**Product brief: 80 mm geared servo motor**

**Who it is for**
- Builders of packaging machines, conveyors and small robots, who bolt it on as one driven axis.
- They want a servo motor and planetary gearbox as one unit that hangs by its output flange.
- The motor must come off in the field without opening the gearbox. We also sell it alone.

**Volume**
- 3,000 a year.

**Ratings**
- Frame 80 mm, reduction 25:1, motor power 540 W.
- Output: 56 Nm continuous at 84 rpm, 110 Nm at every start and stop, 169 Nm peak for up to 3 s.
- Shaft load: 650 N sideways at mid-seat together with 900 N inward, for 30,000 hours.
- Backlash at the output: 20 arcmin at most.

**Supply and signals**
- 80 V DC drives, up to 30 A for 3 s.
- Rotor position within one turn, with the same zero on every motor, and a warning of winding heat.
- The cable outlet turns by hand through at least 270°.
- Customers provide any holding brake outside the unit.

**Must fit**
- Output: 90 mm square flange, pilot 80 h7 × 3, four 6.5 mm holes on a 100 mm circle. Shaft 20 h7, tip 40 mm from the flange, seat 36 mm long, key 6 × 6 × 32, M6 end thread.
- Motor alone: pilot 70 h7 × 3, four 6.6 mm holes on a 90 mm circle. Shaft 19 k6, tip 40 mm from the flange, keyway 6 × 32.

**Size and mass**
- At most 325 mm long with the cable outlet facing the shaft.
- Nothing more than 70 mm above the axis.
- At most 7 kg.

**Environment**
- IP54, air up to 40 °C, any mounting position, no relubrication.

# The design

**From the output shaft back to the magnets**

I start at the shaft. 84 rpm through 25:1 is 2,100 rpm at the motor. With 94% efficiency assumed for the gears, 56 Nm asks the motor for 56 / (25 × 0.94) = 2.4 Nm, and 169 Nm asks for 7.2 Nm. The three torques are different cases: 56 Nm sets the heat, 110 Nm the gear life, and 169 Nm the static strength.

A single planetary stage would be the shortest gearbox. But 25:1 needs a ring 24 times the sun, so each planet is 11.5 times the sun's diameter on an orbit of 6.25 sun diameters. Three of them would stand 10.8 apart, so they collide at any size. Two stages of 5:1 work. An 18-tooth sun, 27-tooth planets and a 72-tooth ring give 1 + 72/18 = 5. With the same teeth in both stages, one broached ring in the barrel serves both.

**Teeth that fit an 80 mm barrel**

Module 0.8 puts the planets 18 mm off the axis and leaves 10 mm of barrel wall outside the ring's roots, enough for M5 and M4 threads in its ends. At the peak each second-stage pin carries 169 / (3 × 0.018) = 3,130 N, and each tooth contact half of that. On a 21.4 mm face the sun's flank sees 475 × √(1,565 / (21.4 × 14.4) × 1.67), about 1,400 MPa. At 110 Nm it is about 1,100 MPa. Case-hardened 16MnCr5 endures about 1,500, which leaves a load factor of about 1.8 for shocks and uneven sharing. The first stage has a fifth of the load. Its 11.4 mm face is set by the needle cage inside the planet.

Suns and planets are turned, hobbed and hardened. The barrel is 42CrMo4, bought tempered, turned and broached. The ring stays at that hardness, because its concave teeth are loaded more gently than the sun's.

Both carriers are one-piece cages, with a cheek on each side of the planets. An open carrier would be easier to mill, but its pins would bend as cantilevers and tilt the planets. The first carrier has no bearing of its own. It floats between two bronze washers, so its planets and the second sun find their own centre.

**Side load in a short nose**

The side load acts 22 mm in front of the flange. Two deep-groove bearings side by side have centres 12 mm apart, so the front one would take 650 × 45 / 12 = 2,440 N. Two 25 × 47 × 12 angular contact bearings, back to back, take the same 24 mm, but their lines of contact meet the axis 42 mm apart. The front one then takes 650 × 60 / 42 = 930 N, and the pair also takes the thrust. A nut on the shaft preloads them, and its hardened rim is the output seal's track. Shaft and second carrier are one piece of 42CrMo4, so no joint between them has to pass 169 Nm.

The output housing is 7075 aluminium, turned and milled. Eight M4 screws of class 12.9 hold it to the barrel. At 4.5 Nm each pulls about 5.6 kN, and friction gives 8 × 5.6 × 0.12 = 5.4 kN on their 35 mm radius, against 4.8 kN at the peak. That is thin, so two dowels back them up.

**A motor that comes off dry**

Pressing the first sun onto the motor shaft would save a coupling, but each motor change would then open the grease space. I give the gearbox its own input hub, with a 6005 bearing and a lip seal. The motor shaft slides into the hub, and a ring with one M6 screw clamps it. At 16 Nm the screw pulls about 13 kN, and even the cautious sum 0.12 × 13,300 × 0.019 gives 30 Nm of grip against 7.2. The shaft's keyway serves the motor when it is sold alone. Here it stays empty, because key play would add backlash.

Motor and hub together run in three bearings. I keep them in line with 0.02 mm of play at each spigot, C3 clearance in the bearings, and 0.3 mm of axial float at the hub for the warming shaft. The spigots' tolerances come on top, and I still have to work out how they load the bearings.

The adapter between motor and barrel is sawn from a hollow 6061 extrusion. The steel input housing is pressed into it with 0.04 mm. Near 95 °C aluminium outgrows steel by 0.05 mm over that diameter, so the press is just lost. The housing's collar, trapped between adapter and barrel, then keeps it in place.

**Copper, iron and magnets**

Twelve teeth and eight poles give short coil heads, one coil to a tooth. Distributed windings would run more smoothly, but their overlapping heads cost length. Each coil has 86 turns, and the four of a phase lie in parallel. With 0.95 T in the gap, a tooth carries about 0.52 mWb, so a phase links 0.045 Wb. At 7.3 A that makes 1.5 × 4 × 0.045 × 10.3 = 2.8 Nm, before leakage and skew take their share down toward 2.4. The voltage between phases peaks near 59 V at 2,100 rpm, which fits an 80 V bus.

The magnets stand in two rows 7.5° apart. That is half of the 15° cogging period, so the rows largely cancel each other's cogging. An aramid band holds them, with 0.5 mm of air outside it. Each row sits on a sintered core, and the second core is the first turned over.

One hundred stamped laminations form the stack. The body, a 6063 extrusion, is shrunk onto it with 0.09 mm, of which 0.02 is left at 105 °C. At this volume dies pay for the laminations and for the A380 castings at the motor's ends.

An optical encoder would resolve finer, but its electronics would sit beside a hot winding. A size 15 resolver is only iron and copper. The keyways for cores and resolver lie in one line, a pin clocks the stator, and the resolver's stator is trimmed before its cleats are tightened, so the zero repeats. Three thermistors lie on the coil heads, one to a phase.

**Leads through a turning outlet**

The twin connector is bought, with power and signals in separate sockets, and turns through 300° between stops. A ring-shaped board joins the 24 coil ends. The leads end in latching plugs, and the earth lead in a lug, all small enough to drop through the swivel, so the sockets arrive wired. They lie in slack loops round the resolver, and nothing clamps them in between.

**Putting it together**

The gearbox builds up from the output housing: bearings, output stage, nut and seal, barrel, first stage, then the input group with its adapter. Grease for life goes in through a plug in the barrel. The motor is finished separately, then four M6 screws hold it. The clamp is tightened through a side hole, which a plug closes. Service reverses those last steps, and the gears stay sealed.

**Against the brief**

- Frame and 25:1: met.
- 540 W: to be tested. It needs 2.45 Nm, slightly more than the output asks for, so the lasting current must rise from 7.3 to about 7.5 A.
- 56 Nm at 84 rpm: to be tested. The copper makes about 43 W cold, and I estimate 96 °C at the adapter in 40 °C air, too hot to touch. So the motor carries a hot-surface sign opposite its rating label, which repeats the symbol, and the manual must tell builders to keep motor, adapter and barrel out of reach without shutting off their air.
- 110 Nm at each start: not shown yet. The load factor and the stress at the tooth roots have to be worked out, then the life tested. Nitriding would give the ring more reserve.
- 169 Nm: to be tested, at 26 A. The key presses the customer's hub with 16,900 / (26 × 2.5) = 260 MPa, which a soft hub won't stand often, and every start brings about 170 MPa. Builders must be told to fit a hub of quenched and tempered steel.
- 650 N with 900 N for 30,000 hours: the front bearing needs a dynamic rating of about 5.2 kN, and this size has about 10 kN; to be confirmed by test.
- Backlash: about 14 arcmin by calculation (9.6 from the second stage, 1.9 from the first, the rest from the needles); to be measured.
- Supply: met at the continuous rating, where the cold copper adds only 5 V to the 59 V. At 26 A it adds √3 × 0.27 × 36.8 = 17 V, and about 23 V at 105 °C. That passes 80 V even before inductance, so a warm motor won't give full peak torque at full speed. Either the winding gets fewer turns, or the buyer must agree to a lower speed at the peak; this is still open.
- Outlet: 300° between its stops; the leads' slack at both ends is to be tested.
- Position and heat warning: met. No sensor sees the backlash at the output.
- Both mounting faces and shafts: met in nominal size. The h7 and k6 limits aren't in the model yet and must go on the drawings. The motor's shaft is 20 mm thick for the first 2.5 mm, inside the height of the pilot.
- Motor off without opening the gearbox: met; hub, input seal and first sun stay behind.
- Length: met, 292.5 mm over the cover screws. With the outlet turned back it is about 320.
- Height: met, 59 mm above the axis.
- Mass: about 6 kg, an estimate to be weighed.
- IP54: not met yet. The joint between motor and adapter has no O-ring; the motor's sealed front bearing and the input seal stand behind it. The joint needs a bead of sealant, or water can reach the clamp; then the whole unit must be tested.
- Any position, no relubrication: sealed and greased for life. Whether grease and NBR seals last 30,000 hours near 96 °C is to be calculated, then proved in the life test.

There is no brake, so a hanging load drives the shaft backward when power is cut. Every axis that can sink must have the customer's spring-applied brake on the load's side of the output shaft, closing by itself when power goes; its torque has to be worked out for each machine.

design.py (build123d, millimetres) builds the pieces and their assembly, and ends with product, the parts list, where each made piece names the folder of its shop programs. Its other words: bodies: what moves as one, the first standing still; joins: how the copies of a body hold; joints: a tree, each at 0 in the pose drawn; holds_by: the pair that keeps a setting, or hand, or load; stops: copies that meet at the end of a range; couples: gears, screws, belts and cables; cables: drawn only; order: each copy with the way it comes from, and how far; show: about six seconds of the product at work; stands: false if it is held, hung or bolted down; mounted: what a wall, door or bench holds; planet: wheels on a carrier; in_place: wound, tied or threaded where it sits; yearly: how many are made in a year; spec: the ratings, loads, sizes and flows of such a product; drives: what moves each axis; tools: tool points with their payload. Part 1 of 3:

FILE: design.py
"""Geared servo actuator: an 80 mm synchronous motor with resolver on a two-stage 25:1 planetary gearbox.

The axis runs along X, and X_... are stations from the motor's mounting face toward the output.
Each piece is built along its own Z. Angles about the axis count from the far side (+Y) upward.
"""
from math import acos, cos, degrees, pi, radians, sin, tan

from build123d import *


EDGE = 0.3  # usual break of a turned edge
LEAD_IN = 0.6  # chamfer of a seat or spigot
DRILL_POINT = 140
PITCH = {2: 0.4, 3: 0.5, 4: 0.7, 5: 0.8, 6: 1.0}  # ISO metric coarse
CLEARANCE = {2: 2.2, 3: 3.4, 4: 4.5, 5: 5.5, 6: 6.6}
PRESS = 0.04  # shaft over hole, both ground or reamed
BEARING_FIT = 0.01  # k5 seat over a bearing's bore
CLOSE, SLIP = 0.03, 0.05  # play on a ground shaft, and in a seat
SPIGOT_PLAY = 0.02  # spigot and seat are finish-turned and gauged to IT7, at every joint that lines up bearings or gears
LIGHT_PRESS = 0.02  # pins, the sintered cores, and bearings in aluminium
BOND, GLUE_LINE = 0.08, 0.04  # play of a bonded seat; under magnets and band

# Bearings (bore, outside, width), circlips (seat, groove, thickness, back, lug) and seals (shaft, outside, width)
B6004, B6201, B6005, B7005 = (20, 42, 12), (12, 32, 10), (25, 47, 12), (25, 47, 12)
CLIP_20, CLIP_25 = (20, 19, 1.2, 2.6, 4), (25, 23.9, 1.2, 3, 4.2)  # DIN 471
CLIP_42, CLIP_47 = (42, 44.5, 1.75, 4.1, 5.9), (47, 49.5, 1.75, 4.4, 6.4)  # DIN 472
CLIP_PLAY = 0.1
INPUT_SEAL, OUTPUT_SEAL, SEAL_OVERSIZE = (24, 35, 6), (32, 47, 6), 0.2  # DIN 3760
CORD, CORD_DEPTH, CORD_WIDTH = 1.5, 1.2, 2.15  # O-rings, squeezed by a fifth
FINE_CORD, FINE_CORD_DEPTH, FINE_CORD_WIDTH = 1, 0.8, 1.3
RELIEF_WIDTH, RELIEF_DEPTH = 1.3, 0.2  # beside ground shoulders

# Motor, outside
FRAME = 80
FLANGE_THICK, BODY_LENGTH, SHIELD_LENGTH, COVER_THICK = 7.5, 80.5, 25.5, 3
X_BODY = -FLANGE_THICK - BODY_LENGTH
X_COVER = X_BODY - SHIELD_LENGTH
FLANGE_CORNER = 5
FACE_HALF, RECESS_RADIUS, RIDGE_RADIUS = 26, 6, 1.5  # the body's flat sides and recessed corners
EAR_THICK, EAR_WALL, EAR_LEDGE, EAR_RADIUS, CREST_RADIUS = 5, 33, 17.7, 3.5, 0.9
DRAFT, CORE_DRAFT, CAST_FILLET = 1, 2, 1
TIE_OUT, TIE_SIDE, TIE_THREAD = 36.5, 22, 10  # M3 screws at both ends of the body
COVER_SCREW_UP, COVER_SCREW_SIDE, COVER_THREAD = 35.5, 21.5, 9
NOTCH_WIDTH, NOTCH_DEPTH = 7.5, 4.5
MOTOR_PILOT, MOTOR_PILOT_HIGH, MOTOR_BOLT_CIRCLE = 70, 3, 90
PILOT_RELIEF, PILOT_RELIEF_DEEP = 1.6, 0.2
DISH, DISH_FLOOR, SHAFT_HOLE = 61, 1, 30
MOTOR_SHAFT, MOTOR_SHAFT_LENGTH, X_SHAFT_STEP = 19, 40, 2.5
DRIVE_KEY, X_DRIVE_KEY = (6, 32, 3.5), 20.5  # width, length and depth, DIN 6885; this keyway stays empty under the clamp
LABEL, X_LABEL, LABEL_DROP = (60, 25, 0.1), -47.5, 2
HOT_SIGN = (29, 1.5, 0.1)  # a triangle with sides of 25: circle through its corners, their radius, and thickness

# Stator
STATOR_SEAT, BODY_BORE, FRONT_SPIGOT, REAR_SPIGOT = 74, 73, 4.5, 3.8
STATOR_SHRINK = 0.09  # the body grows 0.07 more than the stack at 105 C
STATOR_PIN, STATOR_PIN_LENGTH, STATOR_NOTCH = 3, 4, 35.8  # clocks the stack; the label covers its end
LAMINATIONS, LAMINATION = 100, 0.5
STACK = LAMINATIONS * LAMINATION
X_STACK_FRONT = -23
X_STACK_REAR, X_STACK = X_STACK_FRONT - STACK, X_STACK_FRONT - STACK / 2
STATOR_TEETH, STATOR_BORE, TOOTH_WIDTH, SHOE, YOKE, SLOT_MOUTH, SLOT_FILLET = 12, 42, 5.6, 23, 33, 2.4, 0.5
SLOT_ANGLE = 180 / STATOR_TEETH
PEG_CIRCLE, PEG_HOLE, PEG, PEG_LENGTH = 69, 1.6, 1.4, 1.6
PEG_ANGLES = (60, 150, 210, 300)  # uneven, so that insulators and board go on one way only
LINER, LINER_MOUTH, WEDGE_BACK, SEPARATOR = 0.25, 22.2, 23.1, 0.5
INSULATOR, INSULATOR_PLATE, RIM_INSIDE, RIM_HIGH, INSULATOR_HIGH, PILLAR = 71.6, 2, 33.1, 4.6, 7.5, (2.2, 3.4)
LIP_INNER, LIP_END, LIP_HALF, LIP_HIGH = 21.3, 22.3, 3.6, 5
WOUND_LENGTH = STACK + 2 * INSULATOR_PLATE  # the liners stand proud of the iron by the insulator's plate
COIL_INNER, COIL_OUTER, NEEDLE_LANE, WIRE = 23.3, 32.5, 2, 0.475
TERMINAL, TERMINAL_LENGTH, TERMINAL_SUNK, TERMINAL_OUT, TERMINAL_SIDE, TERMINAL_HOLE, WRAP = 1, 8, 3, 34.4, 3.2, 1.3, 1.5
TERMINAL_STAR, STAR_LENGTH = 1.2, 2  # over the four swaged ribs
BOARD, BOARD_BORE, BOARD_THICK, LEAD_HOLE, LEAD_TIP = 73, 42, 1.6, 0.7, 0.5
THERMISTOR_ANGLES, THERMISTOR_RADIUS, THERMISTOR_BEAD, THERMISTOR_PITCH = (60, 90, 120), 25, 2.4, 2.6  # on one coil of each phase

# Latching plugs, each small enough to pass through the swivel
HEADER_RADIUS, PHASE_HEADER_ANGLE, SENSOR_HEADER_ANGLE = 27.5, 150, 30
PHASE_PLUG, SENSOR_PLUG, RESOLVER_PLUG = (8, 8, 3.9, 12, 21), (5.9, 4.5, 0.4, 12, 21), (5.5, 4.4, 0.4, 3, 12)  # length, width, corner, header's height, mated height
PHASE_PIN_CIRCLE, PHASE_HOLE, SIGNAL_PITCH, SIGNAL_HOLE, RESOLVER_PITCH = 4.2, 1.9, 2, 0.75, 1.25
LATCH, LATCH_WIDTH, BARB, BARB_LENGTH, LATCH_TAB = 0.5, 2.4, 0.5, 1.4, 2
RESOLVER_HEADER_ANGLE, RESOLVER_HEADER_RADIUS = 320, 15.2

# Rotor
POLES, ROWS, MAGNET_THICK, MAGNET_ARC = 8, 2, 3, 40
ROW = STACK / ROWS
SKEW = 7.5  # half of the cogging period between the rows; with the 40 degree arc it leaves 1% of the rated torque
RIB, RIB_HIGH = 1.3, 0.5  # between the magnets
CORE, CORE_BORE, CORE_CHAMFER, CORE_FLAT, BAND = 34.5, 22, 0.5, 0.15, 41
SHAFT_COLLAR, SHAFT_REAR_COLLAR = 25, 16
CORE_KEY, RESOLVER_KEY, KEY_PLAY, KEY_ROOF = (4, 40, 2.5), (2, 10, 1.2), 0.05, 0.2  # width, length and depth, DIN 6885
ROTOR_CLOCK = 90  # the keyways lie opposite the clamp's slit
RESOLVER, RESOLVER_WIDTH, RESOLVER_ROTOR, RESOLVER_BORE = 37, 16, 22, 10  # size 15
TAIL_THREAD, TAIL_PITCH, TAIL_RELIEF = 8, 1, 2

# Inside of the end shields and cover
FRONT_WALL, FLANGE_WEB, FRONT_BOSS, FRONT_BOSS_END, SPIGOT_BORE = 2, 3.5, 49, -16.5, 66
FLANGE_RIB, FLANGE_RIB_END, RIB_FILLET = 2.5, -10, 0.6
X_FRONT_BEARING = DISH_FLOOR - FRONT_WALL - B6004[2]
SHIELD_ROOM, WEB_FRONT, WEB_REAR, WEB_HOLE = 69, -0.5, -3.5, 25
POCKET_SIDE, POCKET_UP, POCKET, POCKET_DEEP = 20.3, 35.5, 6.2, 18  # cored under the cover screws
REAR_BOSS, REAR_BOSS_END, WAVE_GAP = 38, 11, 1.5
REAR_SEAT = B6201[1] + SPIGOT_PLAY  # the outer ring slides in it
RESOLVER_BOSS, CLAMP_RADIUS, LOBE, CLAMP_THREAD = 42, 21.5, 7, 8
CLEAT, CLEAT_THICK, CLEAT_HEEL = 9, 1.6, 0.4  # the resolver stands proud of its boss by the heel of its three cleats
RESOLVER_END = WEB_REAR - RESOLVER_WIDTH
LOBE_END = RESOLVER_END + CLEAT_HEEL
SPOKES = (30, 150, 270)
WINDOW_RADIUS, WINDOW_WIDTH, WINDOW_ARC = 27.5, 10.6, 46
EARTH_ANGLE, EARTH_RADIUS, EARTH_PAD, LUG_THICK = 150, 29.5, -7, 0.8
EARTH_SPOT, EARTH_SPOT_DEEP = 7, 0.3  # bare metal under the lug
LOCK_WASHER = (3.2, 6, 0.4)  # DIN 6798 A
COVER_LIP, COVER_LIP_HIGH, COVER_RECESS, COVER_RECESS_DEEP = 68.7, 2, 64, 1
COVER_RING, COVER_BLEND = 70, 0.8

# Twin connector, from its foot
X_SWIVEL, SEAT_HIGH, SEAT_WIDTH, GASKET = -102, 39.2, 25, 0.8
FOOT, FOOT_THICK, FOOT_SCREWS, FOOT_BOSS, NECK, NECK_HIGH = 23, 3.5, 18, 5.3, 22.6, 8.5
FOOT_THREAD, FOOT_DRILL, GASKET_FREE = 4.3, 4.9, 1  # blind M2 threads, and the gasket before it is squeezed
SWIVEL_RADIUS, SOCKET_SPACING, SOCKET_HIGH, BARREL_DIA, BARREL_END = 13, 20, 10.2, 18, 33.5
FLARE_START, FLARE_END, VALLEY_START, VALLEY_DEPTH, CHIN, CAP_SCREW = 2.5, 12, 16, 5, 16, 11.5
SEAM = [(-14, 17), (1, 17), (8.5, 14.3), (14, 10.2), (21, 5.3), (28, 1)]
SOCKET, SOCKET_END = 16, 44.5
RAMP_LENGTH, RAMP_DEEP = 6, 0.5  # for the catch of the mating plug
SWIVEL_ANGLE, SWIVEL_RANGE = 7, (-120, 180)  # from straight forward
STOP_PEG, STOP_RADIUS, STOP_ANGLE, SWIVEL_GAP = 1.1, 10.6, 210, 0.1
WIRE_WAY, SWIVEL_PIN, SWIVEL_FLOOR, SOCKET_SEAT, SOCKET_BORE, INSERT_BACK = 11, 14, 10.7, 15, 13.6, 27
GROMMET_SEAT, GROMMET_COLLAR, GROMMET_LENGTH, WAY_RADIUS = 12.5, 14.5, 5.5, 0.7
POWER_CONTACTS, SIGNAL_CONTACTS = 9, 9  # their circles
LEAD_BEND, LEAD_FAN = 3.7, 45  # a lead's bend radius over its diameter, and its angle to the sockets over the swivel's rim

# Gearbox, outside
ADAPTER_LENGTH, ADAPTER_CHAMFER = 43, 5.5
BARREL, BARREL_LENGTH = 80, 79
OUT_SQUARE, OUT_CORNERS, OUT_THICK, OUT_STEP, OUT_STEP_HIGH = 90, 116, 10, 82, 1
OUT_EDGE = 0.5
OUT_PILOT, OUT_PILOT_HIGH, OUT_BOLT_CIRCLE, OUT_HOLE = 80, 3, 100, 6.5
X_BARREL_END = ADAPTER_LENGTH + BARREL_LENGTH
X_FACE = X_BARREL_END + OUT_STEP_HIGH + OUT_THICK
OUT_SHAFT, OUT_SHAFT_LENGTH, OUT_SHAFT_SEAT, END_THREAD = 20, 40, 36, 16  # M6 end thread
OUT_KEY, KEY_FROM_END = (6, 32, 3.5), 2.5  # width, length and depth, DIN 6885 A
KEY_GRIP = 0.03  # P9
FILL_FROM_END, FILL_HEAD, FILL_HEAD_HIGH = 6, 10, 2
FILL_SPOT, FILL_CORNER = FILL_HEAD + 0.8, 0.75
AXIS_HIGH = OUT_SQUARE / 2
OUTPUT_ANGLE = 5

# Gearing
MODULE, PRESSURE_ANGLE, SUN_TEETH, PLANET_TEETH, PLANETS = 0.8, 20, 18, 27, 3
RING_TEETH = SUN_TEETH + 2 * PLANET_TEETH
STAGE = 1 + RING_TEETH / SUN_TEETH
PLANET_SPIN = -RING_TEETH / PLANET_TEETH  # turns on its pin for one of its carrier
BACKLASH, ROOT_FILLET = 0.025, 0.3  # taken off each tooth; the tip radius of hob and broach
RING_TIP_TRIM = 0.15  # off the ring's addendum, so that its tips stay out of the planets' hobbed root fillets
LEAD_RELIEF = 0.015  # off each flank of the second sun at its driven end, against its wind-up at peak torque
ORBIT = MODULE * (SUN_TEETH + PLANET_TEETH) / 2
FIRST_FACE, SECOND_FACE = 11.4, 21.4
PIN, PLANET_BORE = 10, 13.02  # the bore leaves the needles 0.01 of play on their pin
PLANET_WASHER, WASHER_THICK, WASHER_RECESS, WASHER_SUNK = 16, 1, 16.4, 0.7  # sunk deeper than the end play, so they stay in the planet
PLANET_PLAY, CARRIER_PLAY = 0.3, 0.25  # end play in a window, and at each side of the first carrier
PIN_SIZE = PIN + 0.01  # m6: it slides through the rear cheek, and only its nose is pressed
PIN_HOLE, PIN_DRILL, PIN_VENT, PIN_SUNK, REAM_SHORT = PIN_SIZE - LIGHT_PRESS, 9.8, 4, 0.2, 0.5
NEEDLES, FIRST_PIN, SECOND_PIN = 9.8, 20, 30  # K10x13x10 cages: one in a first planet, two in a second
CARRIER, REAR_CHEEK, FIRST_CHEEK, SECOND_CHEEK = 54, 3.5, 5.5, 6
CAGE_WINDOW, CAGE_CORNER, CAGE_FLOOR = 28, 4, 4
PLANET_ROOM = WASHER_THICK - WASHER_SUNK + PLANET_PLAY / 2  # from a planet's face to the cheek
FIRST_WINDOW, SECOND_WINDOW = FIRST_FACE + 2 * PLANET_ROOM, SECOND_FACE + 2 * PLANET_ROOM
FIRST_CAGE = REAR_CHEEK + FIRST_WINDOW + FIRST_CHEEK
SECOND_CAGE = REAR_CHEEK + SECOND_WINDOW + SECOND_CHEEK
FIRST_CAGE_BORE, SECOND_CAGE_BORE, SUN_ROOM = 20, 17, 1
SUN_SHANK, SUN_SHANK_LENGTH, SPLINE_TIP, SPLINE_BORE = 12, 9.5, 15.2, 13.6
X_FIRST_CAGE = 47.2
REAR_THRUST, FRONT_THRUST = (40, 50, 2), (16.2, 25, 0.5)
X_SECOND_CAGE = X_FIRST_CAGE + FIRST_CAGE + FRONT_THRUST[2] + CARRIER_PLAY

# Gearbox housings and coupling
BARREL_SEAT, COLLAR_SEAT, COLLAR_THICK, X_RING_REAR, X_RING_FRONT = 60, 62, 3, 52, 95
X_COLLAR_CORD, X_HOUSING_CORD = ADAPTER_LENGTH + COLLAR_THICK / 2, X_BARREL_END - 4
TIE_CIRCLE, ADAPTER_SCREW_ANGLE, ADAPTER_SCREW_SEAT, ADAPTER_COUNTERBORE, BARREL_THREAD = 70, 60, 22, 9.5, 11  # the motor flange covers the counterbores
OUT_SCREWS, OUT_COUNTERBORE, OUT_SCREW_SEAT, HOUSING_THREAD = 8, 7.5, -2, 9
DOWEL, DOWEL_LENGTH, DOWEL_HOLE = 4, 12, 6.5
DOWEL_TIGHT, DOWEL_FREE = DOWEL - LIGHT_PRESS, DOWEL + CLOSE  # pressed into the housing; they slide into the barrel, which the spigot centres
X_OUT_BEARING, OUT_LIP, OUT_LIP_THICK, OUT_COLLAR = 104, 42, 2, 31
X_OUT_CLIP = X_OUT_BEARING + 2 * B7005[2]
NUT_THREAD, NUT_PITCH, NUT_GUIDE, NUT_RELIEF, NUT_BORE_END, NUT_TRACK, NUT_NOSE, NUT_FLATS = 24, 1, 2.5, 2, 5, 6, 30.6, 27
ADAPTER_BORE, ADAPTER_RECESS, MOTOR_THREAD, TOOL_HOLE = 56, 3.5, 14, 10
X_HUB, X_HUB_COLLAR, X_HUB_BEARING, X_HUB_TRACK, X_HUB_NOSE, X_HUB_END = 3.5, 17, 22, 37, 46.5, 50.5
HUB_FLOAT = 0.3  # the hub's bearing slides in its seat as the motor warms
HUB_SLEEVE, HUB_COLLAR, HUB_NOSE, HUB_SLIT, HUB_SLIT_LENGTH = 23, 30, 18, 1.5, 13
X_INPUT_HOUSING, X_INPUT_SEAL, INPUT_SHOULDER, INPUT_LIP, THRUST_RECESS = 18, 37.5, 42, 31, 1.6
X_REAR_THRUST = X_FIRST_CAGE - CARRIER_PLAY - REAR_THRUST[2]
CLAMP_RING, CLAMP_WIDTH, CLAMP_SLIT, CLAMP_OFFSET, CLAMP_SEAT, CLAMP_COUNTERBORE = 50, 13, 2, 17, 8, 11
BALANCE_FLAT, BALANCE_ANGLE = 22.1, 206  # a flat that evens out the slit, the screw's counterbore and the motor shaft's keyways
CLAMP_PIN, CLAMP_PIN_LENGTH, CLAMP_PIN_TIP, CLAMP_PIN_HOLE = 3, 14, 10, 3.3  # keeps the slack ring on the hub, slit over slit
X_CLAMP = X_HUB_COLLAR - CLAMP_WIDTH / 2


def polar(radius, angle):
    return radius * cos(radians(angle)), radius * sin(radians(angle))


def swung(point, angle):
    c, s = polar(1, angle)
    return point[0] * c - point[1] * s, point[0] * s + point[1] * c, *point[2:]


def ring_of(diameter, count, start=0):
    return [polar(diameter / 2, start + k * 360 / count) for k in range(count)]


def both_ways(x, y):
    return [(x, y), (-x, y), (-x, -y), (x, -y)]


def slope(length, angle):
    return length * tan(radians(angle))


MOTOR_BOLTS = ring_of(MOTOR_BOLT_CIRCLE, 4, 45)
FRONT_TIES = [swung((TIE_OUT, TIE_SIDE), 90 * k) for k in range(4)]
REAR_TIES = both_ways(TIE_OUT, TIE_SIDE)
COVER_SCREWS = both_ways(COVER_SCREW_SIDE, COVER_SCREW_UP)
SHIELD_POCKETS = both_ways(POCKET_SIDE, POCKET_UP)
FOOT_HOLES = both_ways(FOOT_SCREWS / 2, FOOT_SCREWS / 2)
RESOLVER_CLAMPS = [polar(CLAMP_RADIUS, a) for a in SPOKES]
EARTH_POINT = polar(EARTH_RADIUS, EARTH_ANGLE)
PEGS = [polar(PEG_CIRCLE / 2, a) for a in PEG_ANGLES]
PINS = ring_of(2 * ORBIT, PLANETS)
ADAPTER_SCREWS = ring_of(TIE_CIRCLE, 4, ADAPTER_SCREW_ANGLE)
OUTPUT_SCREWS = ring_of(TIE_CIRCLE, OUT_SCREWS, 180 / OUT_SCREWS)
DOWELS = ring_of(TIE_CIRCLE, 2, 90)
OUTPUT_BOLTS = ring_of(OUT_BOLT_CIRCLE, 4, 45)
TOOTH_ANGLES = [2 * SLOT_ANGLE * k for k in range(STATOR_TEETH)]
COIL_ENDS = [(TERMINAL_OUT, side * TERMINAL_SIDE) for side in (-1, 1)]
TERMINALS = [swung(end, a) for a in TOOTH_ANGLES for end in COIL_ENDS]
THERMISTOR_LEADS = [(THERMISTOR_RADIUS, side * THERMISTOR_PITCH / 2) for side in (-1, 1)]
PHASE_PINS = ring_of(PHASE_PIN_CIRCLE, 3, -90)
SENSOR_PINS = [(side * SIGNAL_PITCH / 2, 0) for side in (-1, 1)]
RESOLVER_PINS = [(k * RESOLVER_PITCH, side * RESOLVER_PITCH / 2) for k in (-1, 0, 1) for side in (-1, 1)]


# Sketches and features that several pieces share

def rounded(corners, plane=Plane.XY):
    """A polygon of corners (x, y) or (x, y, radius)."""
    with BuildSketch() as sketch:
        with BuildLine():
            Polyline(*[c[:2] for c in corners], close=True)
        make_face()
        for radius in {c[2] for c in corners if len(c) > 2}:
            spots = [Vector(*c[:2]) for c in corners if c[2:] == (radius,)]
            fillet([v for v in sketch.vertices() if any((v.center() - s).length < 1e-6 for s in spots)], radius)
    face = sketch.face()
    return plane * (face if face.normal_at().Z > 0 else -face)


def lands(start, *steps):
    """The lands (diameter, from, to, chamfer) of a turned face, from steps (diameter, end) or (diameter, end, chamfer)."""
    starts = [start] + [step[1] for step in steps]
    return [(step[0], z, step[1], step[2] if len(step) > 2 else EDGE) for step, z in zip(steps, starts)]


def contour(face, side):
    """The points (radius, z) of an outer (side 1) or inner (side -1) turned face, its proud edges chamfered."""
    points = []
    for k, (d, z0, z1, size) in enumerate(face):
        for z, way, other in ((z0, 1, k - 1), (z1, -1, k + 1)):
            c = min(size, side * (d - face[other][0]) / 2) if 0 <= other < len(face) else size
            corner = [(d / 2 - side * c, z), (d / 2, z + way * c)][::way] if c > 0 and d else [(d / 2, z)]
            points += [p for p in corner if not points or abs(p[0] - points[-1][0]) + abs(p[1] - points[-1][1]) > 1e-6]
    return points


def turned(outside, inside=None, grooves=(), recesses=()):
    """The half section of a turned piece; grooves (outside) and recesses (inside) are (diameter, from, to)."""
    inside = inside or lands(outside[0][1], (0, outside[-1][2]))
    with BuildSketch() as sketch:
        add(rounded(contour(outside, 1) + contour(inside, -1)[::-1]))
        for d, z0, z1 in grooves:
            with Locations((d / 2, z0)):
                Rectangle(FRAME, z1 - z0, align=Align.MIN, mode=Mode.SUBTRACT)
        for d, z0, z1 in recesses:
            with Locations((0, z0)):
                Rectangle(d / 2, z1 - z0, align=Align.MIN, mode=Mode.SUBTRACT)
    return Plane.XZ * sketch.face()


def tube(bore, outside, length, edge=EDGE):
    return lands(0, (outside, length, edge)), lands(0, (bore, length, edge))


def drilled(d, depth, mouth=0, mouth_depth=0):
    """The room of a blind hole along -Z with the drill's point, and a wider mouth."""
    step = [(mouth / 2, 0), (mouth / 2, -mouth_depth), (d / 2, -mouth_depth)] if mouth else [(d / 2, 0)]
    with BuildPart() as hole:
        revolve(rounded([(0, 0), *step, (d / 2, -depth), (0, -depth - slope(d / 2, 90 - DRILL_POINT / 2))], Plane.XZ), Axis.Z)
    return hole.part


def tap_drill(size, thread):
    """Diameter and depth of the hole under a blind thread."""
    return size - PITCH[size], thread + 3 * PITCH[size]


def tapped(size, thread):
    return drilled(*tap_drill(size, thread), size, thread)


def cut_at(room, points, z, down=True):
    """Sinks a hole's room at each point of the face at z, from above or from below."""
    with Locations(*[Location((x, y, z), (0 if down else 180, 0, 0)) for x, y in points]):
        add(room, mode=Mode.SUBTRACT)


def through(d, points):
    with Locations(*points):
        Hole(d / 2)


def key_seat(key, shaft, z):
    """The floor of a keyway on the -X side of a shaft."""
    return Plane((key[2] - shaft / 2, 0, z), x_dir=(0, 0, 1), z_dir=(-1, 0, 0))


def keyway(key, shaft, z):
    with BuildSketch(key_seat(key, shaft, z)) as slot:
        SlotOverall(key[1], key[0] - KEY_GRIP)
    extrude(slot.sketch, key[0], mode=Mode.SUBTRACT)


def hub_keyway(key, bore, angle):
    """The outline of the keyway in a bore."""
    roof, half = bore / 2 + key[0] - key[2] + KEY_ROOF, (key[0] + KEY_PLAY) / 2
    return rounded([swung(c, angle) for c in ((0, -half), (roof, -half, KEY_ROOF), (roof, half, KEY_ROOF), (0, half))])


def clip_groove(clip, z, way=1):
    """The groove of a circlip whose working face lies at z."""
    return clip[1], *sorted((z, z + way * (clip[2] + CLIP_PLAY)))


def relief(d, z, way):
    return d - 2 * RELIEF_DEPTH, *sorted((z, z + way * RELIEF_WIDTH))


def cord_groove(seat, z, depth=CORD_DEPTH, width=CORD_WIDTH):
    return seat - 2 * depth, z - width / 2, z + width / 2


def flank(teeth, root, tip, thinning):
    """Points (radius, half angle of the tooth) up an involute flank."""
    pitch = MODULE * teeth / 2
    base = pitch * cos(radians(PRESSURE_ANGLE))
    involute = lambda r: tan(acos(base / r)) - acos(base / r)
    start = max(root, base)
    radii = [start + (tip - start) * k / 4 for k in range(5)]
    return [(r, degrees((pi * MODULE / 2 - thinning) / (2 * pitch) + involute(pitch) - involute(r))) for r in radii]


def rounded_flank(teeth, root, tip, thinning):
    """A flank that ends under the tip, and the middle and the end of the radius that joins it to the tip."""
    lean = acos(MODULE * teeth / 2 * cos(radians(PRESSURE_ANGLE)) / tip)
    side = flank(teeth, root, tip - ROOT_FILLET * (1 - sin(lean)), thinning)
    centre = side[-1][1] - degrees(ROOT_FILLET * cos(lean) / tip)
    return side, [(tip - ROOT_FILLET * (1 - sin(a)), centre + degrees(ROOT_FILLET * cos(a) / tip)) for a in (lean / 2 + pi / 4, pi / 2)]


def toothed(teeth, root, tip, thinning, round_tip=False):
    """An involute outline with a tooth on +X; as the gaps of a ring gear it has round tips."""
    side, corner = rounded_flank(teeth, root, tip, thinning) if round_tip else (flank(teeth, root, tip, thinning), [])
    radial, step = side[0][0] > root, 360 / teeth
    foot, top = side[0][1] + radial * degrees(ROOT_FILLET / root), (side + corner)[-1][1]
    with BuildLine() as tooth:
        for hand in (-1, 1):
            Spline(*[polar(r, hand * a) for r, a in side])
            if radial:
                TangentArc(polar(side[0][0], hand * side[0][1]), polar(root, hand * foot), tangent=polar(-1, hand * side[0][1]))
            if corner:
                ThreePointArc(*[polar(r, hand * a) for r, a in side[-1:] + corner])
        ThreePointArc(polar(tip, -top), polar(tip, 0), polar(tip, top))
        ThreePointArc(polar(root, foot), polar(root, step / 2), polar(root, step - foot))
    face = Face(Wire([edge.rotate(Axis.Z, k * step) for k in range(teeth) for edge in tooth.edges()]))
    return face if face.normal_at().Z > 0 else -face


def tip_diameter(teeth):
    return MODULE * (teeth + 2)


def spur(teeth, relief=0.0):
    return toothed(teeth, MODULE * (teeth / 2 - 1.25), tip_diameter(teeth) / 2 + EDGE / 3, BACKLASH + 2 * relief)


RING_GAPS = (RING_TEETH, MODULE * (RING_TEETH / 2 - 1) + RING_TIP_TRIM, MODULE * (RING_TEETH / 2 + 1.25), -BACKLASH, True)
SPLINE_GAPS = (SUN_TEETH, SPLINE_BORE / 2, SPLINE_TIP / 2, BACKLASH + 2 * LEAD_RELIEF, False)


# Motor housings

def mirrored_round(quarter):
    half = quarter + [(-x, y, r) for x, y, r in reversed(quarter)]
    return half + [(x, -y, r) for x, y, r in reversed(half)]


def body_corners(inset=0):
    out, face = FRAME / 2 - inset, FACE_HALF - inset
    return mirrored_round([(out, face, RIDGE_RADIUS - inset), (face, face, RECESS_RADIUS + inset), (face, out, RIDGE_RADIUS - inset)])


def shield_corners(inset, crest=CREST_RADIUS):
    out, face, wall, ledge = FRAME / 2 - inset, FACE_HALF - inset, EAR_WALL - inset, EAR_LEDGE - inset
    return mirrored_round([(out, ledge, RIDGE_RADIUS - inset), (wall, ledge, EAR_RADIUS + inset), (wall, face, crest - inset),
                           (face, face, RECESS_RADIUS + CREST_RADIUS - crest + inset), (face, out, RIDGE_RADIUS - inset)])


# The stack stops on the shoulder; both mouths are wider than the O-rings that enter them
BODY_INSIDE = lands(0, (STATOR_SEAT, X_STACK_FRONT - X_BODY, LEAD_IN), (BODY_BORE, BODY_LENGTH - FRONT_SPIGOT, 0.25), (BODY_BORE, BODY_LENGTH, LEAD_IN))


def make_motor_body():
    with BuildPart() as body:
        extrude(rounded(body_corners()), BODY_LENGTH)
        revolve(rounded([(0, 0), *contour(BODY_INSIDE, -1), (0, BODY_LENGTH)], Plane.XZ), Axis.Z, mode=Mode.SUBTRACT)
        cut_at(tapped(3, TIE_THREAD), FRONT_TIES, BODY_LENGTH)
        cut_at(tapped(3, TIE_THREAD), REAR_TIES, 0, down=False)
        with BuildSketch(Plane.YZ):
            with Locations((0, X_STACK - X_BODY)):
                Circle((STATOR_PIN - LIGHT_PRESS) / 2)
        extrude(amount=FRAME, mode=Mode.SUBTRACT)
    return body.part


FRONT_SPIGOT_END = -FLANGE_THICK - FRONT_SPIGOT
FRONT_CORD = FRONT_SPIGOT_END + FRONT_SPIGOT / 2 + EDGE
FRONT_SEAT_END = X_FRONT_BEARING + B6004[2]


def flange_casting(stock=0.0):
    """Plate, pilot, spigot and bearing boss, with stock on the faces that are machined; the die parts behind the plate."""
    back, lean = -FLANGE_THICK - stock, slope(stock * 8, CORE_DRAFT)
    web, pocket = DISH_FLOOR - FLANGE_WEB, SPIGOT_BORE / 2
    pilot, spigot, seat, hole = MOTOR_PILOT / 2 + stock, (BODY_BORE - SPIGOT_PLAY) / 2 + stock, B6004[1] / 2 - stock, SHAFT_HOLE / 2 - stock
    root, rim = (CAST_FILLET,) * bool(stock), FRAME / 2 - 1  # corners that are cast round and turned sharp
    with BuildPart() as casting:
        with BuildSketch(Plane.XY.offset(back)):
            grow = 2 * slope(stock, DRAFT)
            RectangleRounded(FRAME + grow, FRAME + grow, FLANGE_CORNER + grow / 2)
        extrude(amount=FLANGE_THICK + 2 * stock, taper=DRAFT)
        Hole(pocket + 1)
        revolve(rounded([
            (hole, DISH_FLOOR), (DISH / 2 - EDGE, DISH_FLOOR, CAST_FILLET), (DISH / 2, MOTOR_PILOT_HIGH),
            (pilot, MOTOR_PILOT_HIGH), (pilot + lean, stock, *root), (rim, stock), (rim, back), (spigot + lean, back, *root), (spigot, FRONT_SPIGOT_END),
            (pocket, FRONT_SPIGOT_END), (pocket - slope(web - FRONT_SPIGOT_END, CORE_DRAFT), web, CAST_FILLET),
            (FRONT_BOSS / 2 + slope(web - FRONT_BOSS_END, CORE_DRAFT), web, CAST_FILLET), (FRONT_BOSS / 2, FRONT_BOSS_END),
            (seat, FRONT_BOSS_END), (seat - 3 * lean, FRONT_SEAT_END - stock, *root), (hole - lean, FRONT_SEAT_END - stock)], Plane.XZ), Axis.Z)
        with BuildSketch(Plane.XY.offset(web)):
            with PolarLocations((FRONT_BOSS + SPIGOT_BORE) / 4, 4, 45):
                Rectangle((SPIGOT_BORE - FRONT_BOSS) / 2 + 2, FLANGE_RIB + 0.5)
        extrude(amount=FLANGE_RIB_END - web, taper=CORE_DRAFT)
        fillet(casting.edges(Select.NEW), RIB_FILLET)
    return casting.part


def make_motor_flange():
    spigot = (BODY_BORE - SPIGOT_PLAY) / 2
    groove, z0, z1 = cord_groove(BODY_BORE, FRONT_CORD)
    clip, c0, c1 = clip_groove(CLIP_42, X_FRONT_BEARING, -1)
    with BuildPart() as flange:
        add(flange_casting())
        for cut in ([(groove / 2, z0), (spigot + 1, z0), (spigot + 1, z1), (groove / 2, z1)],
                    [(0, c0), (clip / 2, c0), (clip / 2, c1), (0, c1)],
                    [(0, FRONT_BOSS_END), (B6004[1] / 2 + EDGE, FRONT_BOSS_END), (0, FRONT_BOSS_END + B6004[1] / 2 + EDGE)],
                    [(spigot - EDGE, FRONT_SPIGOT_END), (spigot + 1, FRONT_SPIGOT_END), (spigot + 1, FRONT_SPIGOT_END + EDGE + 1)],
                    [(MOTOR_PILOT / 2 - LEAD_IN, MOTOR_PILOT_HIGH), (MOTOR_PILOT / 2 + 1, MOTOR_PILOT_HIGH), (MOTOR_PILOT / 2 + 1, MOTOR_PILOT_HIGH - LEAD_IN - 1)]):
            revolve(rounded(cut, Plane.XZ), Axis.Z, mode=Mode.SUBTRACT)
        with BuildSketch():
            Circle(MOTOR_PILOT / 2 + PILOT_RELIEF + SLIP)
            Circle(MOTOR_PILOT / 2 + SLIP, mode=Mode.SUBTRACT)
        extrude(amount=-PILOT_RELIEF_DEEP, mode=Mode.SUBTRACT)
        with BuildSketch():
            with PolarLocations(0, 4):
                with Locations((TIE_OUT + NOTCH_WIDTH / 2, TIE_SIDE)):
                    SlotCenterToCenter(NOTCH_WIDTH, NOTCH_WIDTH)
        extrude(amount=-NOTCH_DEPTH, mode=Mode.SUBTRACT)
        through(CLEARANCE[3], FRONT_TIES)
        through(CLEARANCE[6], MOTOR_BOLTS)
    return flange.part


REAR_CORD = LEAD_IN + FINE_CORD_WIDTH / 2 + 0.1
REAR_GROOVE = cord_groove(STATOR_SEAT, REAR_CORD, FINE_CORD_DEPTH, FINE_CORD_WIDTH)
SWIVEL_Z = X_SWIVEL - X_BODY


def shield_casting(stock=0.0):
    """Ear plate, stepped tower, spigot, web, and the bosses of bearing and resolver; the die parts at the joint face."""
    lean, end = slope(stock * 8, CORE_DRAFT), -SHIELD_LENGTH - stock
    room, spigot, hole = SHIELD_ROOM / 2, (STATOR_SEAT - SPIGOT_PLAY) / 2 + stock, WEB_HOLE / 2 - stock
    bearing, resolver = REAR_SEAT / 2 - stock, (RESOLVER + SLIP) / 2 - stock
    inner, top, root = SHIELD_ROOM / 2 - 0.5, LOBE_END - stock, (CAST_FILLET,) * bool(stock)
    with BuildPart() as casting:
        extrude(rounded(body_corners(-slope(stock, DRAFT)), Plane.XY.offset(stock)), -EAR_THICK - stock, taper=DRAFT)
        extrude(rounded(shield_corners(slope(EAR_THICK, DRAFT)), Plane.XY.offset(-EAR_THICK)), end + EAR_THICK, taper=DRAFT)
        Hole(room + 1)
        with BuildSketch(Plane.XY.offset(WEB_REAR)):
            with Locations(*RESOLVER_CLAMPS):
                Circle(LOBE / 2 + slope(RESOLVER_WIDTH, CORE_DRAFT))
        extrude(amount=top - WEB_REAR, taper=CORE_DRAFT)
        Hole(RESOLVER / 2 + 1)
        revolve(rounded([
            (spigot, REAR_SPIGOT), (spigot + lean, stock, *root), (FRAME / 2 - 1, stock), (room + 2, end), (room + slope(stock, DRAFT), end),
            (room - slope(SHIELD_LENGTH + WEB_REAR, DRAFT * 1.5), WEB_REAR, CAST_FILLET / 2),
            (RESOLVER_BOSS / 2 + slope(RESOLVER_WIDTH, CORE_DRAFT), WEB_REAR, CAST_FILLET / 2), (RESOLVER_BOSS / 2 - slope(stock, CORE_DRAFT), top),
            (resolver, top), (resolver - 4 * lean, WEB_REAR - stock, *root), (hole, WEB_REAR - stock), (hole - 2 * lean, stock - WAVE_GAP),
            (bearing - 3 * lean, stock - WAVE_GAP, *root), (bearing, REAR_BOSS_END), (REAR_BOSS / 2, REAR_BOSS_END),
            (REAR_BOSS / 2 + slope(REAR_BOSS_END - WEB_FRONT, CORE_DRAFT), WEB_FRONT, CAST_FILLET),
            (inner, WEB_FRONT, CAST_FILLET / 2), (inner + slope(REAR_SPIGOT - WEB_FRONT, 2 * CORE_DRAFT), REAR_SPIGOT)], Plane.XZ), Axis.Z)
        with BuildSketch(Plane.XY.offset(WEB_REAR)):
            with PolarLocations(EARTH_RADIUS - 0.5, 1, EARTH_ANGLE):
                Rectangle(WINDOW_WIDTH + 2, EARTH_SPOT + 2.5)
        extrude(amount=EARTH_PAD - EARTH_SPOT_DEEP - WEB_REAR, taper=2 * CORE_DRAFT)
        with BuildSketch(Plane.XY.offset(WEB_REAR)):
            for spoke in SPOKES:
                with BuildLine(mode=Mode.PRIVATE) as path:
                    CenterArc((0, 0), WINDOW_RADIUS, spoke + 60 - WINDOW_ARC / 2, WINDOW_ARC)
                SlotArc(path.wire(), WINDOW_WIDTH)
        extrude(amount=WEB_FRONT - WEB_REAR, dir=(0, 0, 1), taper=2 * CORE_DRAFT, mode=Mode.SUBTRACT)
        with BuildSketch(Plane.XY.offset(2)):
            with Locations(*SHIELD_POCKETS):
                Circle(POCKET / 2)
        extrude(amount=-POCKET_DEEP - 2, taper=CORE_DRAFT, mode=Mode.SUBTRACT)
    return casting.part


def make_rear_shield():
    spigot = (STATOR_SEAT - SPIGOT_PLAY) / 2
    groove, z0, z1 = REAR_GROOVE
    with BuildPart() as shield:
        add(shield_casting())
        for cut in ([(groove / 2, z0), (spigot + 1, z0), (spigot + 1, z1), (groove / 2, z1)],
                    [(spigot - EDGE, REAR_SPIGOT), (spigot + 1, REAR_SPIGOT), (spigot + 1, REAR_SPIGOT - EDGE - 1)],
                    [(B6201[1] / 2 - 1, REAR_BOSS_END), (B6201[1] / 2 + LEAD_IN, REAR_BOSS_END), (B6201[1] / 2 - 1, REAR_BOSS_END - LEAD_IN - 1)],
                    [(RESOLVER / 2 - 1, LOBE_END), (RESOLVER / 2 + EDGE, LOBE_END), (RESOLVER / 2 - 1, LOBE_END + EDGE + 1)]):
            revolve(rounded(cut, Plane.XZ), Axis.Z, mode=Mode.SUBTRACT)
        seat = Plane((0, SEAT_HIGH, SWIVEL_Z), x_dir=(1, 0, 0), z_dir=(0, 1, 0))
        with BuildSketch(seat):
            Rectangle(SEAT_WIDTH, 2 * SHIELD_LENGTH)
        extrude(amount=1, mode=Mode.SUBTRACT)
        with BuildSketch(seat):
            Circle(GROMMET_SEAT / 2)
        extrude(amount=-8, mode=Mode.SUBTRACT)
        with Locations(*[Location(seat) * Pos(*p) for p in FOOT_HOLES]):
            add(drilled(2 - PITCH[2], FOOT_DRILL, 2, FOOT_THREAD), mode=Mode.SUBTRACT)
        through(CLEARANCE[3], REAR_TIES)
        with BuildSketch(Plane.XY.offset(EARTH_PAD)):
            with Locations(EARTH_POINT):
                Circle(EARTH_SPOT / 2)
        extrude(amount=-2 * EARTH_SPOT_DEEP, mode=Mode.SUBTRACT)
        through(3, [EARTH_POINT])
        cut_at(tapped(3, COVER_THREAD), COVER_SCREWS, -SHIELD_LENGTH, down=False)
        cut_at(tapped(3, CLAMP_THREAD), RESOLVER_CLAMPS, LOBE_END, down=False)
    return shield.part


def cover_casting(stock=0.0):
    """A dished plate with a lip that enters the shield; the die parts at the joint face."""
    with BuildPart() as casting:
        extrude(rounded(shield_corners(slope(SHIELD_LENGTH - stock, DRAFT), RIDGE_RADIUS), Plane.XY.offset(stock)), -COVER_THICK - stock, taper=DRAFT)
        fillet(casting.faces().sort_by(Axis.Z)[0].edges(), COVER_BLEND)
        with BuildSketch(Plane.XY.offset(stock)):
            Circle(COVER_LIP / 2 + stock)
        extrude(amount=COVER_LIP_HIGH - stock, taper=CORE_DRAFT if stock else 0)
        revolve(rounded([(0, -COVER_RECESS_DEEP), (COVER_RECESS / 2 - 0.5, -COVER_RECESS_DEEP, CAST_FILLET), (COVER_RECESS / 2, COVER_LIP_HIGH), (0, COVER_LIP_HIGH)], Plane.XZ),
                Axis.Z, mode=Mode.SUBTRACT)
    return casting.part


def make_rear_cover():
    with BuildPart() as cover:
        add(cover_casting())
        with BuildSketch():
            Circle(COVER_RING / 2 + CORD_WIDTH)
            Circle(COVER_RING / 2, mode=Mode.SUBTRACT)
        extrude(amount=-CORD_DEPTH, mode=Mode.SUBTRACT)
        through(CLEARANCE[3], COVER_SCREWS)
    return cover.part


def make_label():
    with BuildPart() as label:
        with BuildSketch():
            RectangleRounded(*LABEL[:2], 2)
        extrude(amount=LABEL[2])
    return label.part


def make_hot_sign():
    with BuildPart() as sign:
        extrude(rounded([(*corner, HOT_SIGN[1]) for corner in ring_of(HOT_SIGN[0], 3, 90)]), HOT_SIGN[2])
    return sign.part


# Stator: its Z points to the rear, with a tooth on +X

def about_slot(half):
    """Corners beside the tooth on +X, and their mirror images beside the next tooth."""
    return half + [swung((c[0], -c[1], *c[2:]), 2 * SLOT_ANGLE) for c in reversed(half) if abs(c[1] - slope(c[0], SLOT_ANGLE)) > 1e-6]


SLOT = about_slot([swung((STATOR_BORE / 2 - 1, -SLOT_MOUTH / 2), SLOT_ANGLE), swung((STATOR_BORE / 2 + 1, -SLOT_MOUTH / 2, SLOT_FILLET), SLOT_ANGLE),
                   (SHOE, TOOTH_WIDTH / 2, SLOT_FILLET), (YOKE, TOOTH_WIDTH / 2, SLOT_FILLET), (YOKE, slope(YOKE, SLOT_ANGLE))])
WOUND_HALF = TOOTH_WIDTH / 2 + LINER
NOTCH_HALF = (STATOR_PIN + KEY_PLAY) / 2
NOTCH = [(STATOR_NOTCH, -NOTCH_HALF, 0.25), (STATOR_SEAT / 2 + 0.5, -NOTCH_HALF), (STATOR_SEAT / 2 + 0.5, NOTCH_HALF), (STATOR_NOTCH, NOTCH_HALF, 0.25)]


def make_lamination():
    with BuildPart() as lamination:
        with BuildSketch():
            Circle((STATOR_SEAT + STATOR_SHRINK) / 2)
            Circle(STATOR_BORE / 2, mode=Mode.SUBTRACT)
            with PolarLocations(0, STATOR_TEETH):
                add(rounded(SLOT), mode=Mode.SUBTRACT)
            add(rounded(NOTCH), mode=Mode.SUBTRACT)
            with Locations(*PEGS):
                Circle(PEG_HOLE / 2, mode=Mode.SUBTRACT)
        extrude(amount=LAMINATION)
    return lamination.part


def slot_room(inset=0.0):
    """A slot that lies along +X, or the room inside its liner."""
    with BuildSketch() as room:
        add(rounded([swung(corner, -SLOT_ANGLE) for corner in SLOT]))
        if inset:
            offset(amount=-inset, kind=Kind.INTERSECTION)
    return room.sketch


def make_slot_liner():
    """Covers yoke, tooth flanks and the backs of both shoes."""
    with BuildPart() as liner:
        with BuildSketch():
            add(slot_room())
            add(slot_room(LINER), mode=Mode.SUBTRACT)
            Circle(LINER_MOUTH, mode=Mode.SUBTRACT)
        extrude(amount=WOUND_LENGTH / 2, both=True)
    return liner.part


def make_slot_wedge():
    """Closes the slot's mouth over the liner's ends; its fin stands in the needle's lane, between two phases."""
    with BuildPart() as wedge:
        with BuildSketch():
            with Locations((LINER_MOUTH, 0)):
                Rectangle(WEDGE_BACK - LINER_MOUTH, STATOR_BORE, align=(Align.MIN, Align.CENTER))
                Rectangle(STATOR_BORE, SEPARATOR, align=(Align.MIN, Align.CENTER))
            add(slot_room(LINER), mode=Mode.INTERSECT)
        extrude(amount=WOUND_LENGTH / 2, both=True)
    return wedge.part


def make_insulator():
    """Covers the stack's end between the liners; lips and rim keep the coil heads in place, the rim holds the terminals, and four pillars carry the board."""
    lip = [(SHOE, TOOTH_WIDTH / 2), (LIP_END, LIP_HALF), (LIP_INNER, LIP_HALF)]
    with BuildPart() as insulator:
        with BuildSketch():
            Circle(INSULATOR / 2)
            RegularPolygon(RIM_INSIDE, STATOR_TEETH, major_radius=False, rotation=SLOT_ANGLE, mode=Mode.SUBTRACT)
        extrude(amount=RIM_HIGH, taper=DRAFT)
        with BuildSketch():
            with PolarLocations(0, STATOR_TEETH):
                with Locations((LIP_END, 0)):
                    Rectangle(TERMINAL_OUT - LIP_END, TOOTH_WIDTH, align=(Align.MIN, Align.CENTER))
        extrude(amount=INSULATOR_PLATE)
        with BuildSketch():
            with PolarLocations(0, STATOR_TEETH):
                add(rounded(lip + [(x, -y) for x, y in reversed(lip)]))
        extrude(amount=LIP_HIGH, taper=DRAFT)
        with BuildSketch(Plane.XY.offset(RIM_HIGH)):
            with Locations(*[Location(peg, a) for peg, a in zip(PEGS, PEG_ANGLES)]):
                Rectangle(*PILLAR)
        extrude(amount=INSULATOR_HIGH - RIM_HIGH, taper=DRAFT)
        for z, d, length, points, mode in ((0, PEG, -PEG_LENGTH, PEGS, Mode.ADD), (INSULATOR_HIGH, PEG, PEG_LENGTH, PEGS, Mode.ADD),
                                           (RIM_HIGH, TERMINAL, -TERMINAL_SUNK, TERMINALS, Mode.SUBTRACT)):
            with BuildSketch(Plane.XY.offset(z)):
                with Locations(*points):
                    Circle(d / 2)
            extrude(amount=length, mode=mode)
    return insulator.part


BOARD_TOP = INSULATOR_HIGH + BOARD_THICK


def coil_build(x):
    """How thick the winding lies, so far out on its tooth."""
    return slope(x, SLOT_ANGLE) - NEEDLE_LANE / 2 / cos(radians(SLOT_ANGLE)) - WOUND_HALF


def make_coil():
    """86 turns round one tooth, 31% copper in the slot; the needle wraps start and finish round their terminals."""
    with BuildPart() as coil:
        for x in (COIL_INNER, COIL_OUTER):
            build = coil_build(x)
            with BuildSketch(Plane((x, 0, -STACK / 2), x_dir=(0, 1, 0), z_dir=(1, 0, 0))):
                RectangleRounded(2 * (WOUND_HALF + build), WOUND_LENGTH + 2 * build, build)
        loft(ruled=True)
        with Locations((COIL_INNER, 0, -STACK / 2)):
            Box(FRAME, 2 * WOUND_HALF, WOUND_LENGTH, mode=Mode.SUBTRACT)
        with BuildSketch(Plane.YZ.offset(TERMINAL_OUT)):
            with Locations(*[(y, RIM_HIGH + WRAP / 2) for _, y in COIL_ENDS]):
                Circle(WIRE / 2)
        extrude(amount=COIL_OUTER - TERMINAL_OUT - WIRE)
        for d, mode in ((TERMINAL + 2 * WIRE, Mode.ADD), (TERMINAL + CLOSE, Mode.SUBTRACT)):
            with BuildSketch(Plane.XY.offset(RIM_HIGH)):
                with Locations(*COIL_ENDS):
                    Circle(d / 2)
            extrude(amount=WRAP, mode=mode)
    return coil.part


def make_terminal():
    """The ribs of its foot cut into the moulded hole, so they hold whatever its scatter and don't burst it."""
    with BuildPart() as terminal:
        revolve(turned(lands(0, (TERMINAL, TERMINAL_LENGTH))), Axis.Z)
        with BuildSketch(Plane.XY.offset((TERMINAL_SUNK - STAR_LENGTH) / 2)):
            RegularPolygon(TERMINAL_STAR / 2, 4)
        extrude(amount=STAR_LENGTH)
    return terminal.part


def header_pins(pins, angle):
    return [swung((HEADER_RADIUS - y, x), angle) for x, y in pins]


def make_coil_board():
    with BuildPart() as board:
        with BuildSketch():
            Circle(BOARD / 2)
            Circle(BOARD_BORE / 2, mode=Mode.SUBTRACT)
        extrude(amount=BOARD_THICK)
        through(PEG_HOLE, PEGS)
        through(TERMINAL_HOLE, TERMINALS)
        through(LEAD_HOLE, [swung(point, a) for a in THERMISTOR_ANGLES for point in THERMISTOR_LEADS])
        through(PHASE_HOLE, header_pins(PHASE_PINS, PHASE_HEADER_ANGLE))
        through(SIGNAL_HOLE, header_pins(SENSOR_PINS, SENSOR_HEADER_ANGLE))
    return board.part

def make_thermistor():
    """Its bead lies on a coil head."""
    high = INSULATOR_PLATE + coil_build(THERMISTOR_RADIUS) + THERMISTOR_BEAD / 2 / cos(radians(SLOT_ANGLE))
    with BuildPart() as thermistor:
        with Locations((THERMISTOR_RADIUS, 0, high)):
            Cylinder(THERMISTOR_BEAD / 2, 4, rotation=(90, 0, 0))
        with BuildSketch(Plane.XY.offset(high)):
            with Locations(*THERMISTOR_LEADS):
                Circle(LEAD_HOLE / 2 - 0.1)
        extrude(amount=BOARD_TOP + LEAD_TIP - high)
    return thermistor.part


def header(size, pins, hole, tail=BOARD_THICK + LEAD_TIP):
    """A body with pins, a wall that keys the plug, and a barb for its latch."""
    length, width, corner, body, high = size
    engaged, end = 0.6 * (high - body), length / 2
    with BuildPart() as part:
        with BuildSketch():
            RectangleRounded(length, width, corner)
        extrude(amount=body)
        with BuildSketch():
            RectangleRounded(length, width, corner)
            with Locations((0, width / 2)):
                Rectangle(length / 3, width / 3, mode=Mode.INTERSECT)
        extrude(amount=body + engaged)
        with BuildSketch(Plane.XY.offset(-tail)):
            with Locations(*pins):
                Circle(hole / 2 - 0.1)
        extrude(amount=tail + body + engaged)
        extrude(rounded([(end - BARB, body), (end, body), (end + BARB, body - BARB_LENGTH), (end - BARB, body - BARB_LENGTH)], Plane.XZ), LATCH_WIDTH / 2, both=True)
    return part.part


def plug(size, pins, hole):
    """Its latch hooks under the header's barb, and lets go when the tab at its upper end is pressed."""
    length, width, corner, body, high = size
    end, hook, root = length / 2, body - BARB_LENGTH - SLIP, high - LATCH_TAB
    arm = end + BARB + SLIP
    with BuildPart() as part:
        with BuildSketch(Plane.XY.offset(body)):
            RectangleRounded(length, width, corner)
        extrude(amount=high - body)
        add(header(size, pins, hole), mode=Mode.SUBTRACT)
        extrude(rounded([(end + SLIP, hook), (arm, hook - 1), (arm + LATCH, hook - 1), (arm + LATCH, high), (arm, high), (arm, root), (end - BARB, root),
                         (end - BARB, root - LATCH), (arm, root - LATCH), (arm, hook)], Plane.XZ), LATCH_WIDTH / 2, both=True)
    return part.part


def make_phase_header():
    return header(PHASE_PLUG, PHASE_PINS, PHASE_HOLE)


def make_phase_plug():
    return plug(PHASE_PLUG, PHASE_PINS, PHASE_HOLE)


def make_sensor_header():
    return header(SENSOR_PLUG, SENSOR_PINS, SIGNAL_HOLE)


def make_sensor_plug():
    return plug(SENSOR_PLUG, SENSOR_PINS, SIGNAL_HOLE)


def make_resolver_plug():
    return plug(RESOLVER_PLUG, RESOLVER_PINS, SIGNAL_HOLE)


LUG_LENGTH, LUG_BARREL = 9, 1.6


def make_earth_lug():
    with BuildPart() as lug:
        with BuildSketch():
            Circle(3)
            Rectangle(LUG_LENGTH, 3, align=(Align.MIN, Align.CENTER))
        extrude(amount=LUG_THICK)
        with Locations((LUG_LENGTH - 2, 0, LUG_BARREL)):
            Cylinder(1.5, 4, rotation=(0, 90, 0))
        Hole(1.6)
    return lug.part


# Rotor

X_REAR_BEARING = X_BODY
X_RESOLVER = X_BODY + RESOLVER_END
X_TAIL = X_COVER
SHAFT_OUTSIDE = lands(X_TAIL, (TAIL_THREAD, X_RESOLVER + TAIL_RELIEF, 0.7), (RESOLVER_BORE - CLOSE, X_RESOLVER + RESOLVER_WIDTH),
                      (B6201[0] + BEARING_FIT, X_REAR_BEARING + B6201[2]), (SHAFT_REAR_COLLAR, X_STACK_REAR), (CORE_BORE + LIGHT_PRESS, X_STACK_FRONT, LEAD_IN),
                      (SHAFT_COLLAR, X_FRONT_BEARING), (B6004[0] + BEARING_FIT, X_SHAFT_STEP, LEAD_IN), (MOTOR_SHAFT, MOTOR_SHAFT_LENGTH, 1))
SHAFT_GROOVES = [(TAIL_THREAD - 1.5 * TAIL_PITCH, X_RESOLVER, X_RESOLVER + TAIL_RELIEF), relief(B6201[0], X_REAR_BEARING + B6201[2], -1),
                 relief(B6004[0], X_FRONT_BEARING, 1), clip_groove(CLIP_20, FRONT_SEAT_END)]
# In one line, so that the magnets and the resolver's zero stand alike in every motor
SHAFT_KEYWAYS = [(DRIVE_KEY, MOTOR_SHAFT, X_DRIVE_KEY), (CORE_KEY, CORE_BORE, X_STACK), (RESOLVER_KEY, RESOLVER_BORE, X_RESOLVER + RESOLVER_WIDTH / 2)]
CENTRE_MOUTH, TAIL_CENTRE = 8, 3  # 60 degree centres, DIN 332


def centre_hole(mouth):
    with BuildPart() as cone:
        revolve(rounded([(0, 0), (mouth / 2, 0), (0, -slope(mouth / 2, 60))], Plane.XZ), Axis.Z)
    return cone.part


def make_motor_shaft():
    with BuildPart() as shaft:
        revolve(turned(SHAFT_OUTSIDE, grooves=SHAFT_GROOVES), Axis.Z)
        cut_at(tapped(6, END_THREAD), [(0, 0)], MOTOR_SHAFT_LENGTH)
        cut_at(centre_hole(CENTRE_MOUTH), [(0, 0)], MOTOR_SHAFT_LENGTH)
        cut_at(centre_hole(TAIL_CENTRE), [(0, 0)], X_TAIL, down=False)
        for place in SHAFT_KEYWAYS:
            keyway(*place)
    return shaft.part


def revolved(*section):
    with BuildPart() as piece:
        revolve(turned(*section), Axis.Z)
    return piece.part


MAGNET_SEAT = CORE + GLUE_LINE


def core_outline():
    """A pole lies on +X, and ribs place the magnets."""
    with BuildSketch() as outline:
        Circle(CORE / 2)
        with PolarLocations(CORE / 2, POLES, 180 / POLES):
            RectangleRounded(2 * RIB_HIGH, RIB, 0.2)
    return outline.sketch


def core_hole(stock=0.0):
    """The keyway lies half of the skew off a pole, so a core that is turned over carries the skewed row."""
    with BuildSketch() as hole:
        Circle(CORE_BORE / 2 - stock)
        add(hub_keyway(CORE_KEY, CORE_BORE, 180 + SKEW / 2))
    return hole.sketch


def make_rotor_core(stock=0.0):
    """Its chamfers end in a flat, for the punches."""
    flat = CORE_BORE / 2 + CORE_FLAT
    with BuildPart() as core:
        with BuildSketch():
            add(core_outline())
            add(core_hole(stock), mode=Mode.SUBTRACT)
        extrude(amount=ROW)
        for z, way in ((0, 1), (ROW, -1)):
            revolve(rounded([(0, z), (flat + CORE_CHAMFER, z), (flat, z + way * CORE_CHAMFER), (0, z + way * CORE_CHAMFER)], Plane.XZ), Axis.Z, mode=Mode.SUBTRACT)
    return core.part


def make_magnet():
    with BuildPart() as magnet:
        with BuildSketch(Plane.XZ.rotated((0, 0, -MAGNET_ARC / 2))):
            with Locations((MAGNET_SEAT / 2, 0)):
                Rectangle(MAGNET_THICK, ROW, align=Align.MIN)
        revolve(axis=Axis.Z, revolution_arc=MAGNET_ARC)
    return magnet.part


def make_rotor_band():
    return revolved(*tube(MAGNET_SEAT + 2 * MAGNET_THICK + GLUE_LINE, BAND, STACK, 0))


RESOLVER_HEADER = Rot(0, 0, RESOLVER_HEADER_ANGLE) * Pos(RESOLVER_HEADER_RADIUS, 0, -RESOLVER_PLUG[1] / 2) * Rot(-90, 0, 0)


def make_resolver_stator():
    """Its header lies on the rear face, between two cleats, which leave it 25 degrees of trim each way."""
    with BuildPart() as stator:
        revolve(turned(*tube(RESOLVER_ROTOR + 0.8, RESOLVER, RESOLVER_WIDTH)), Axis.Z)
        add(RESOLVER_HEADER * header(RESOLVER_PLUG, RESOLVER_PINS, SIGNAL_HOLE, 0))
    return stator.part


def make_resolver_rotor():
    with BuildPart() as rotor:
        revolve(turned(*tube(RESOLVER_BORE, RESOLVER_ROTOR, RESOLVER_WIDTH)), Axis.Z)
        extrude(hub_keyway(RESOLVER_KEY, RESOLVER_BORE, 180), RESOLVER_WIDTH, mode=Mode.SUBTRACT)
    return rotor.part


def make_resolver_cleat():
    """Its heel on +X stands on the shield, and its toe bears on the resolver."""
    with BuildPart() as cleat:
        with BuildSketch(Plane.XY.offset(-CLEAT_HEEL)):
            Circle(CLEAT / 2)
        extrude(amount=CLEAT_HEEL + CLEAT_THICK)
        with Locations((CLEAT / 4, 0, 0)):
            Box(CLEAT, CLEAT, CLEAT_HEEL, align=(Align.MAX, Align.CENTER, Align.MAX), mode=Mode.SUBTRACT)
        Hole(1.6)
    return cleat.part


def make_wave_washer():
    # 3 high when free, and pressed to half of that behind the rear bearing's outer ring; drawn 0.3 over its room
    thick = 0.35
    swing = (WAVE_GAP + 0.3 - thick) / 2
    rims = [Edge.make_spline([(*polar(d / 2, a), (WAVE_GAP - thick) / 2 + swing * cos(radians(3 * a))) for a in range(0, 360, 15)], periodic=True) for d in (26, 31.4)]
    with BuildPart() as washer:
        add(Solid.extrude(Face.make_surface_from_curves(*rims), (0, 0, thick)))
    return washer.part


# Twin connector: X points along its sockets

CAP_TOP = SOCKET_HIGH + BARREL_DIA / 2
SOCKET_SIDES = (-SOCKET_SPACING / 2, SOCKET_SPACING / 2)
ALONG_SOCKETS = Plane((0, 0, SOCKET_HIGH), x_dir=(0, 1, 0), z_dir=(1, 0, 0))
SWIVEL_RING, SWIVEL_CLIP = 16, (13.2, 16.4, 0.8)
CAP_BOSS, CAP_BOSS_HIGH = 6.6, 16
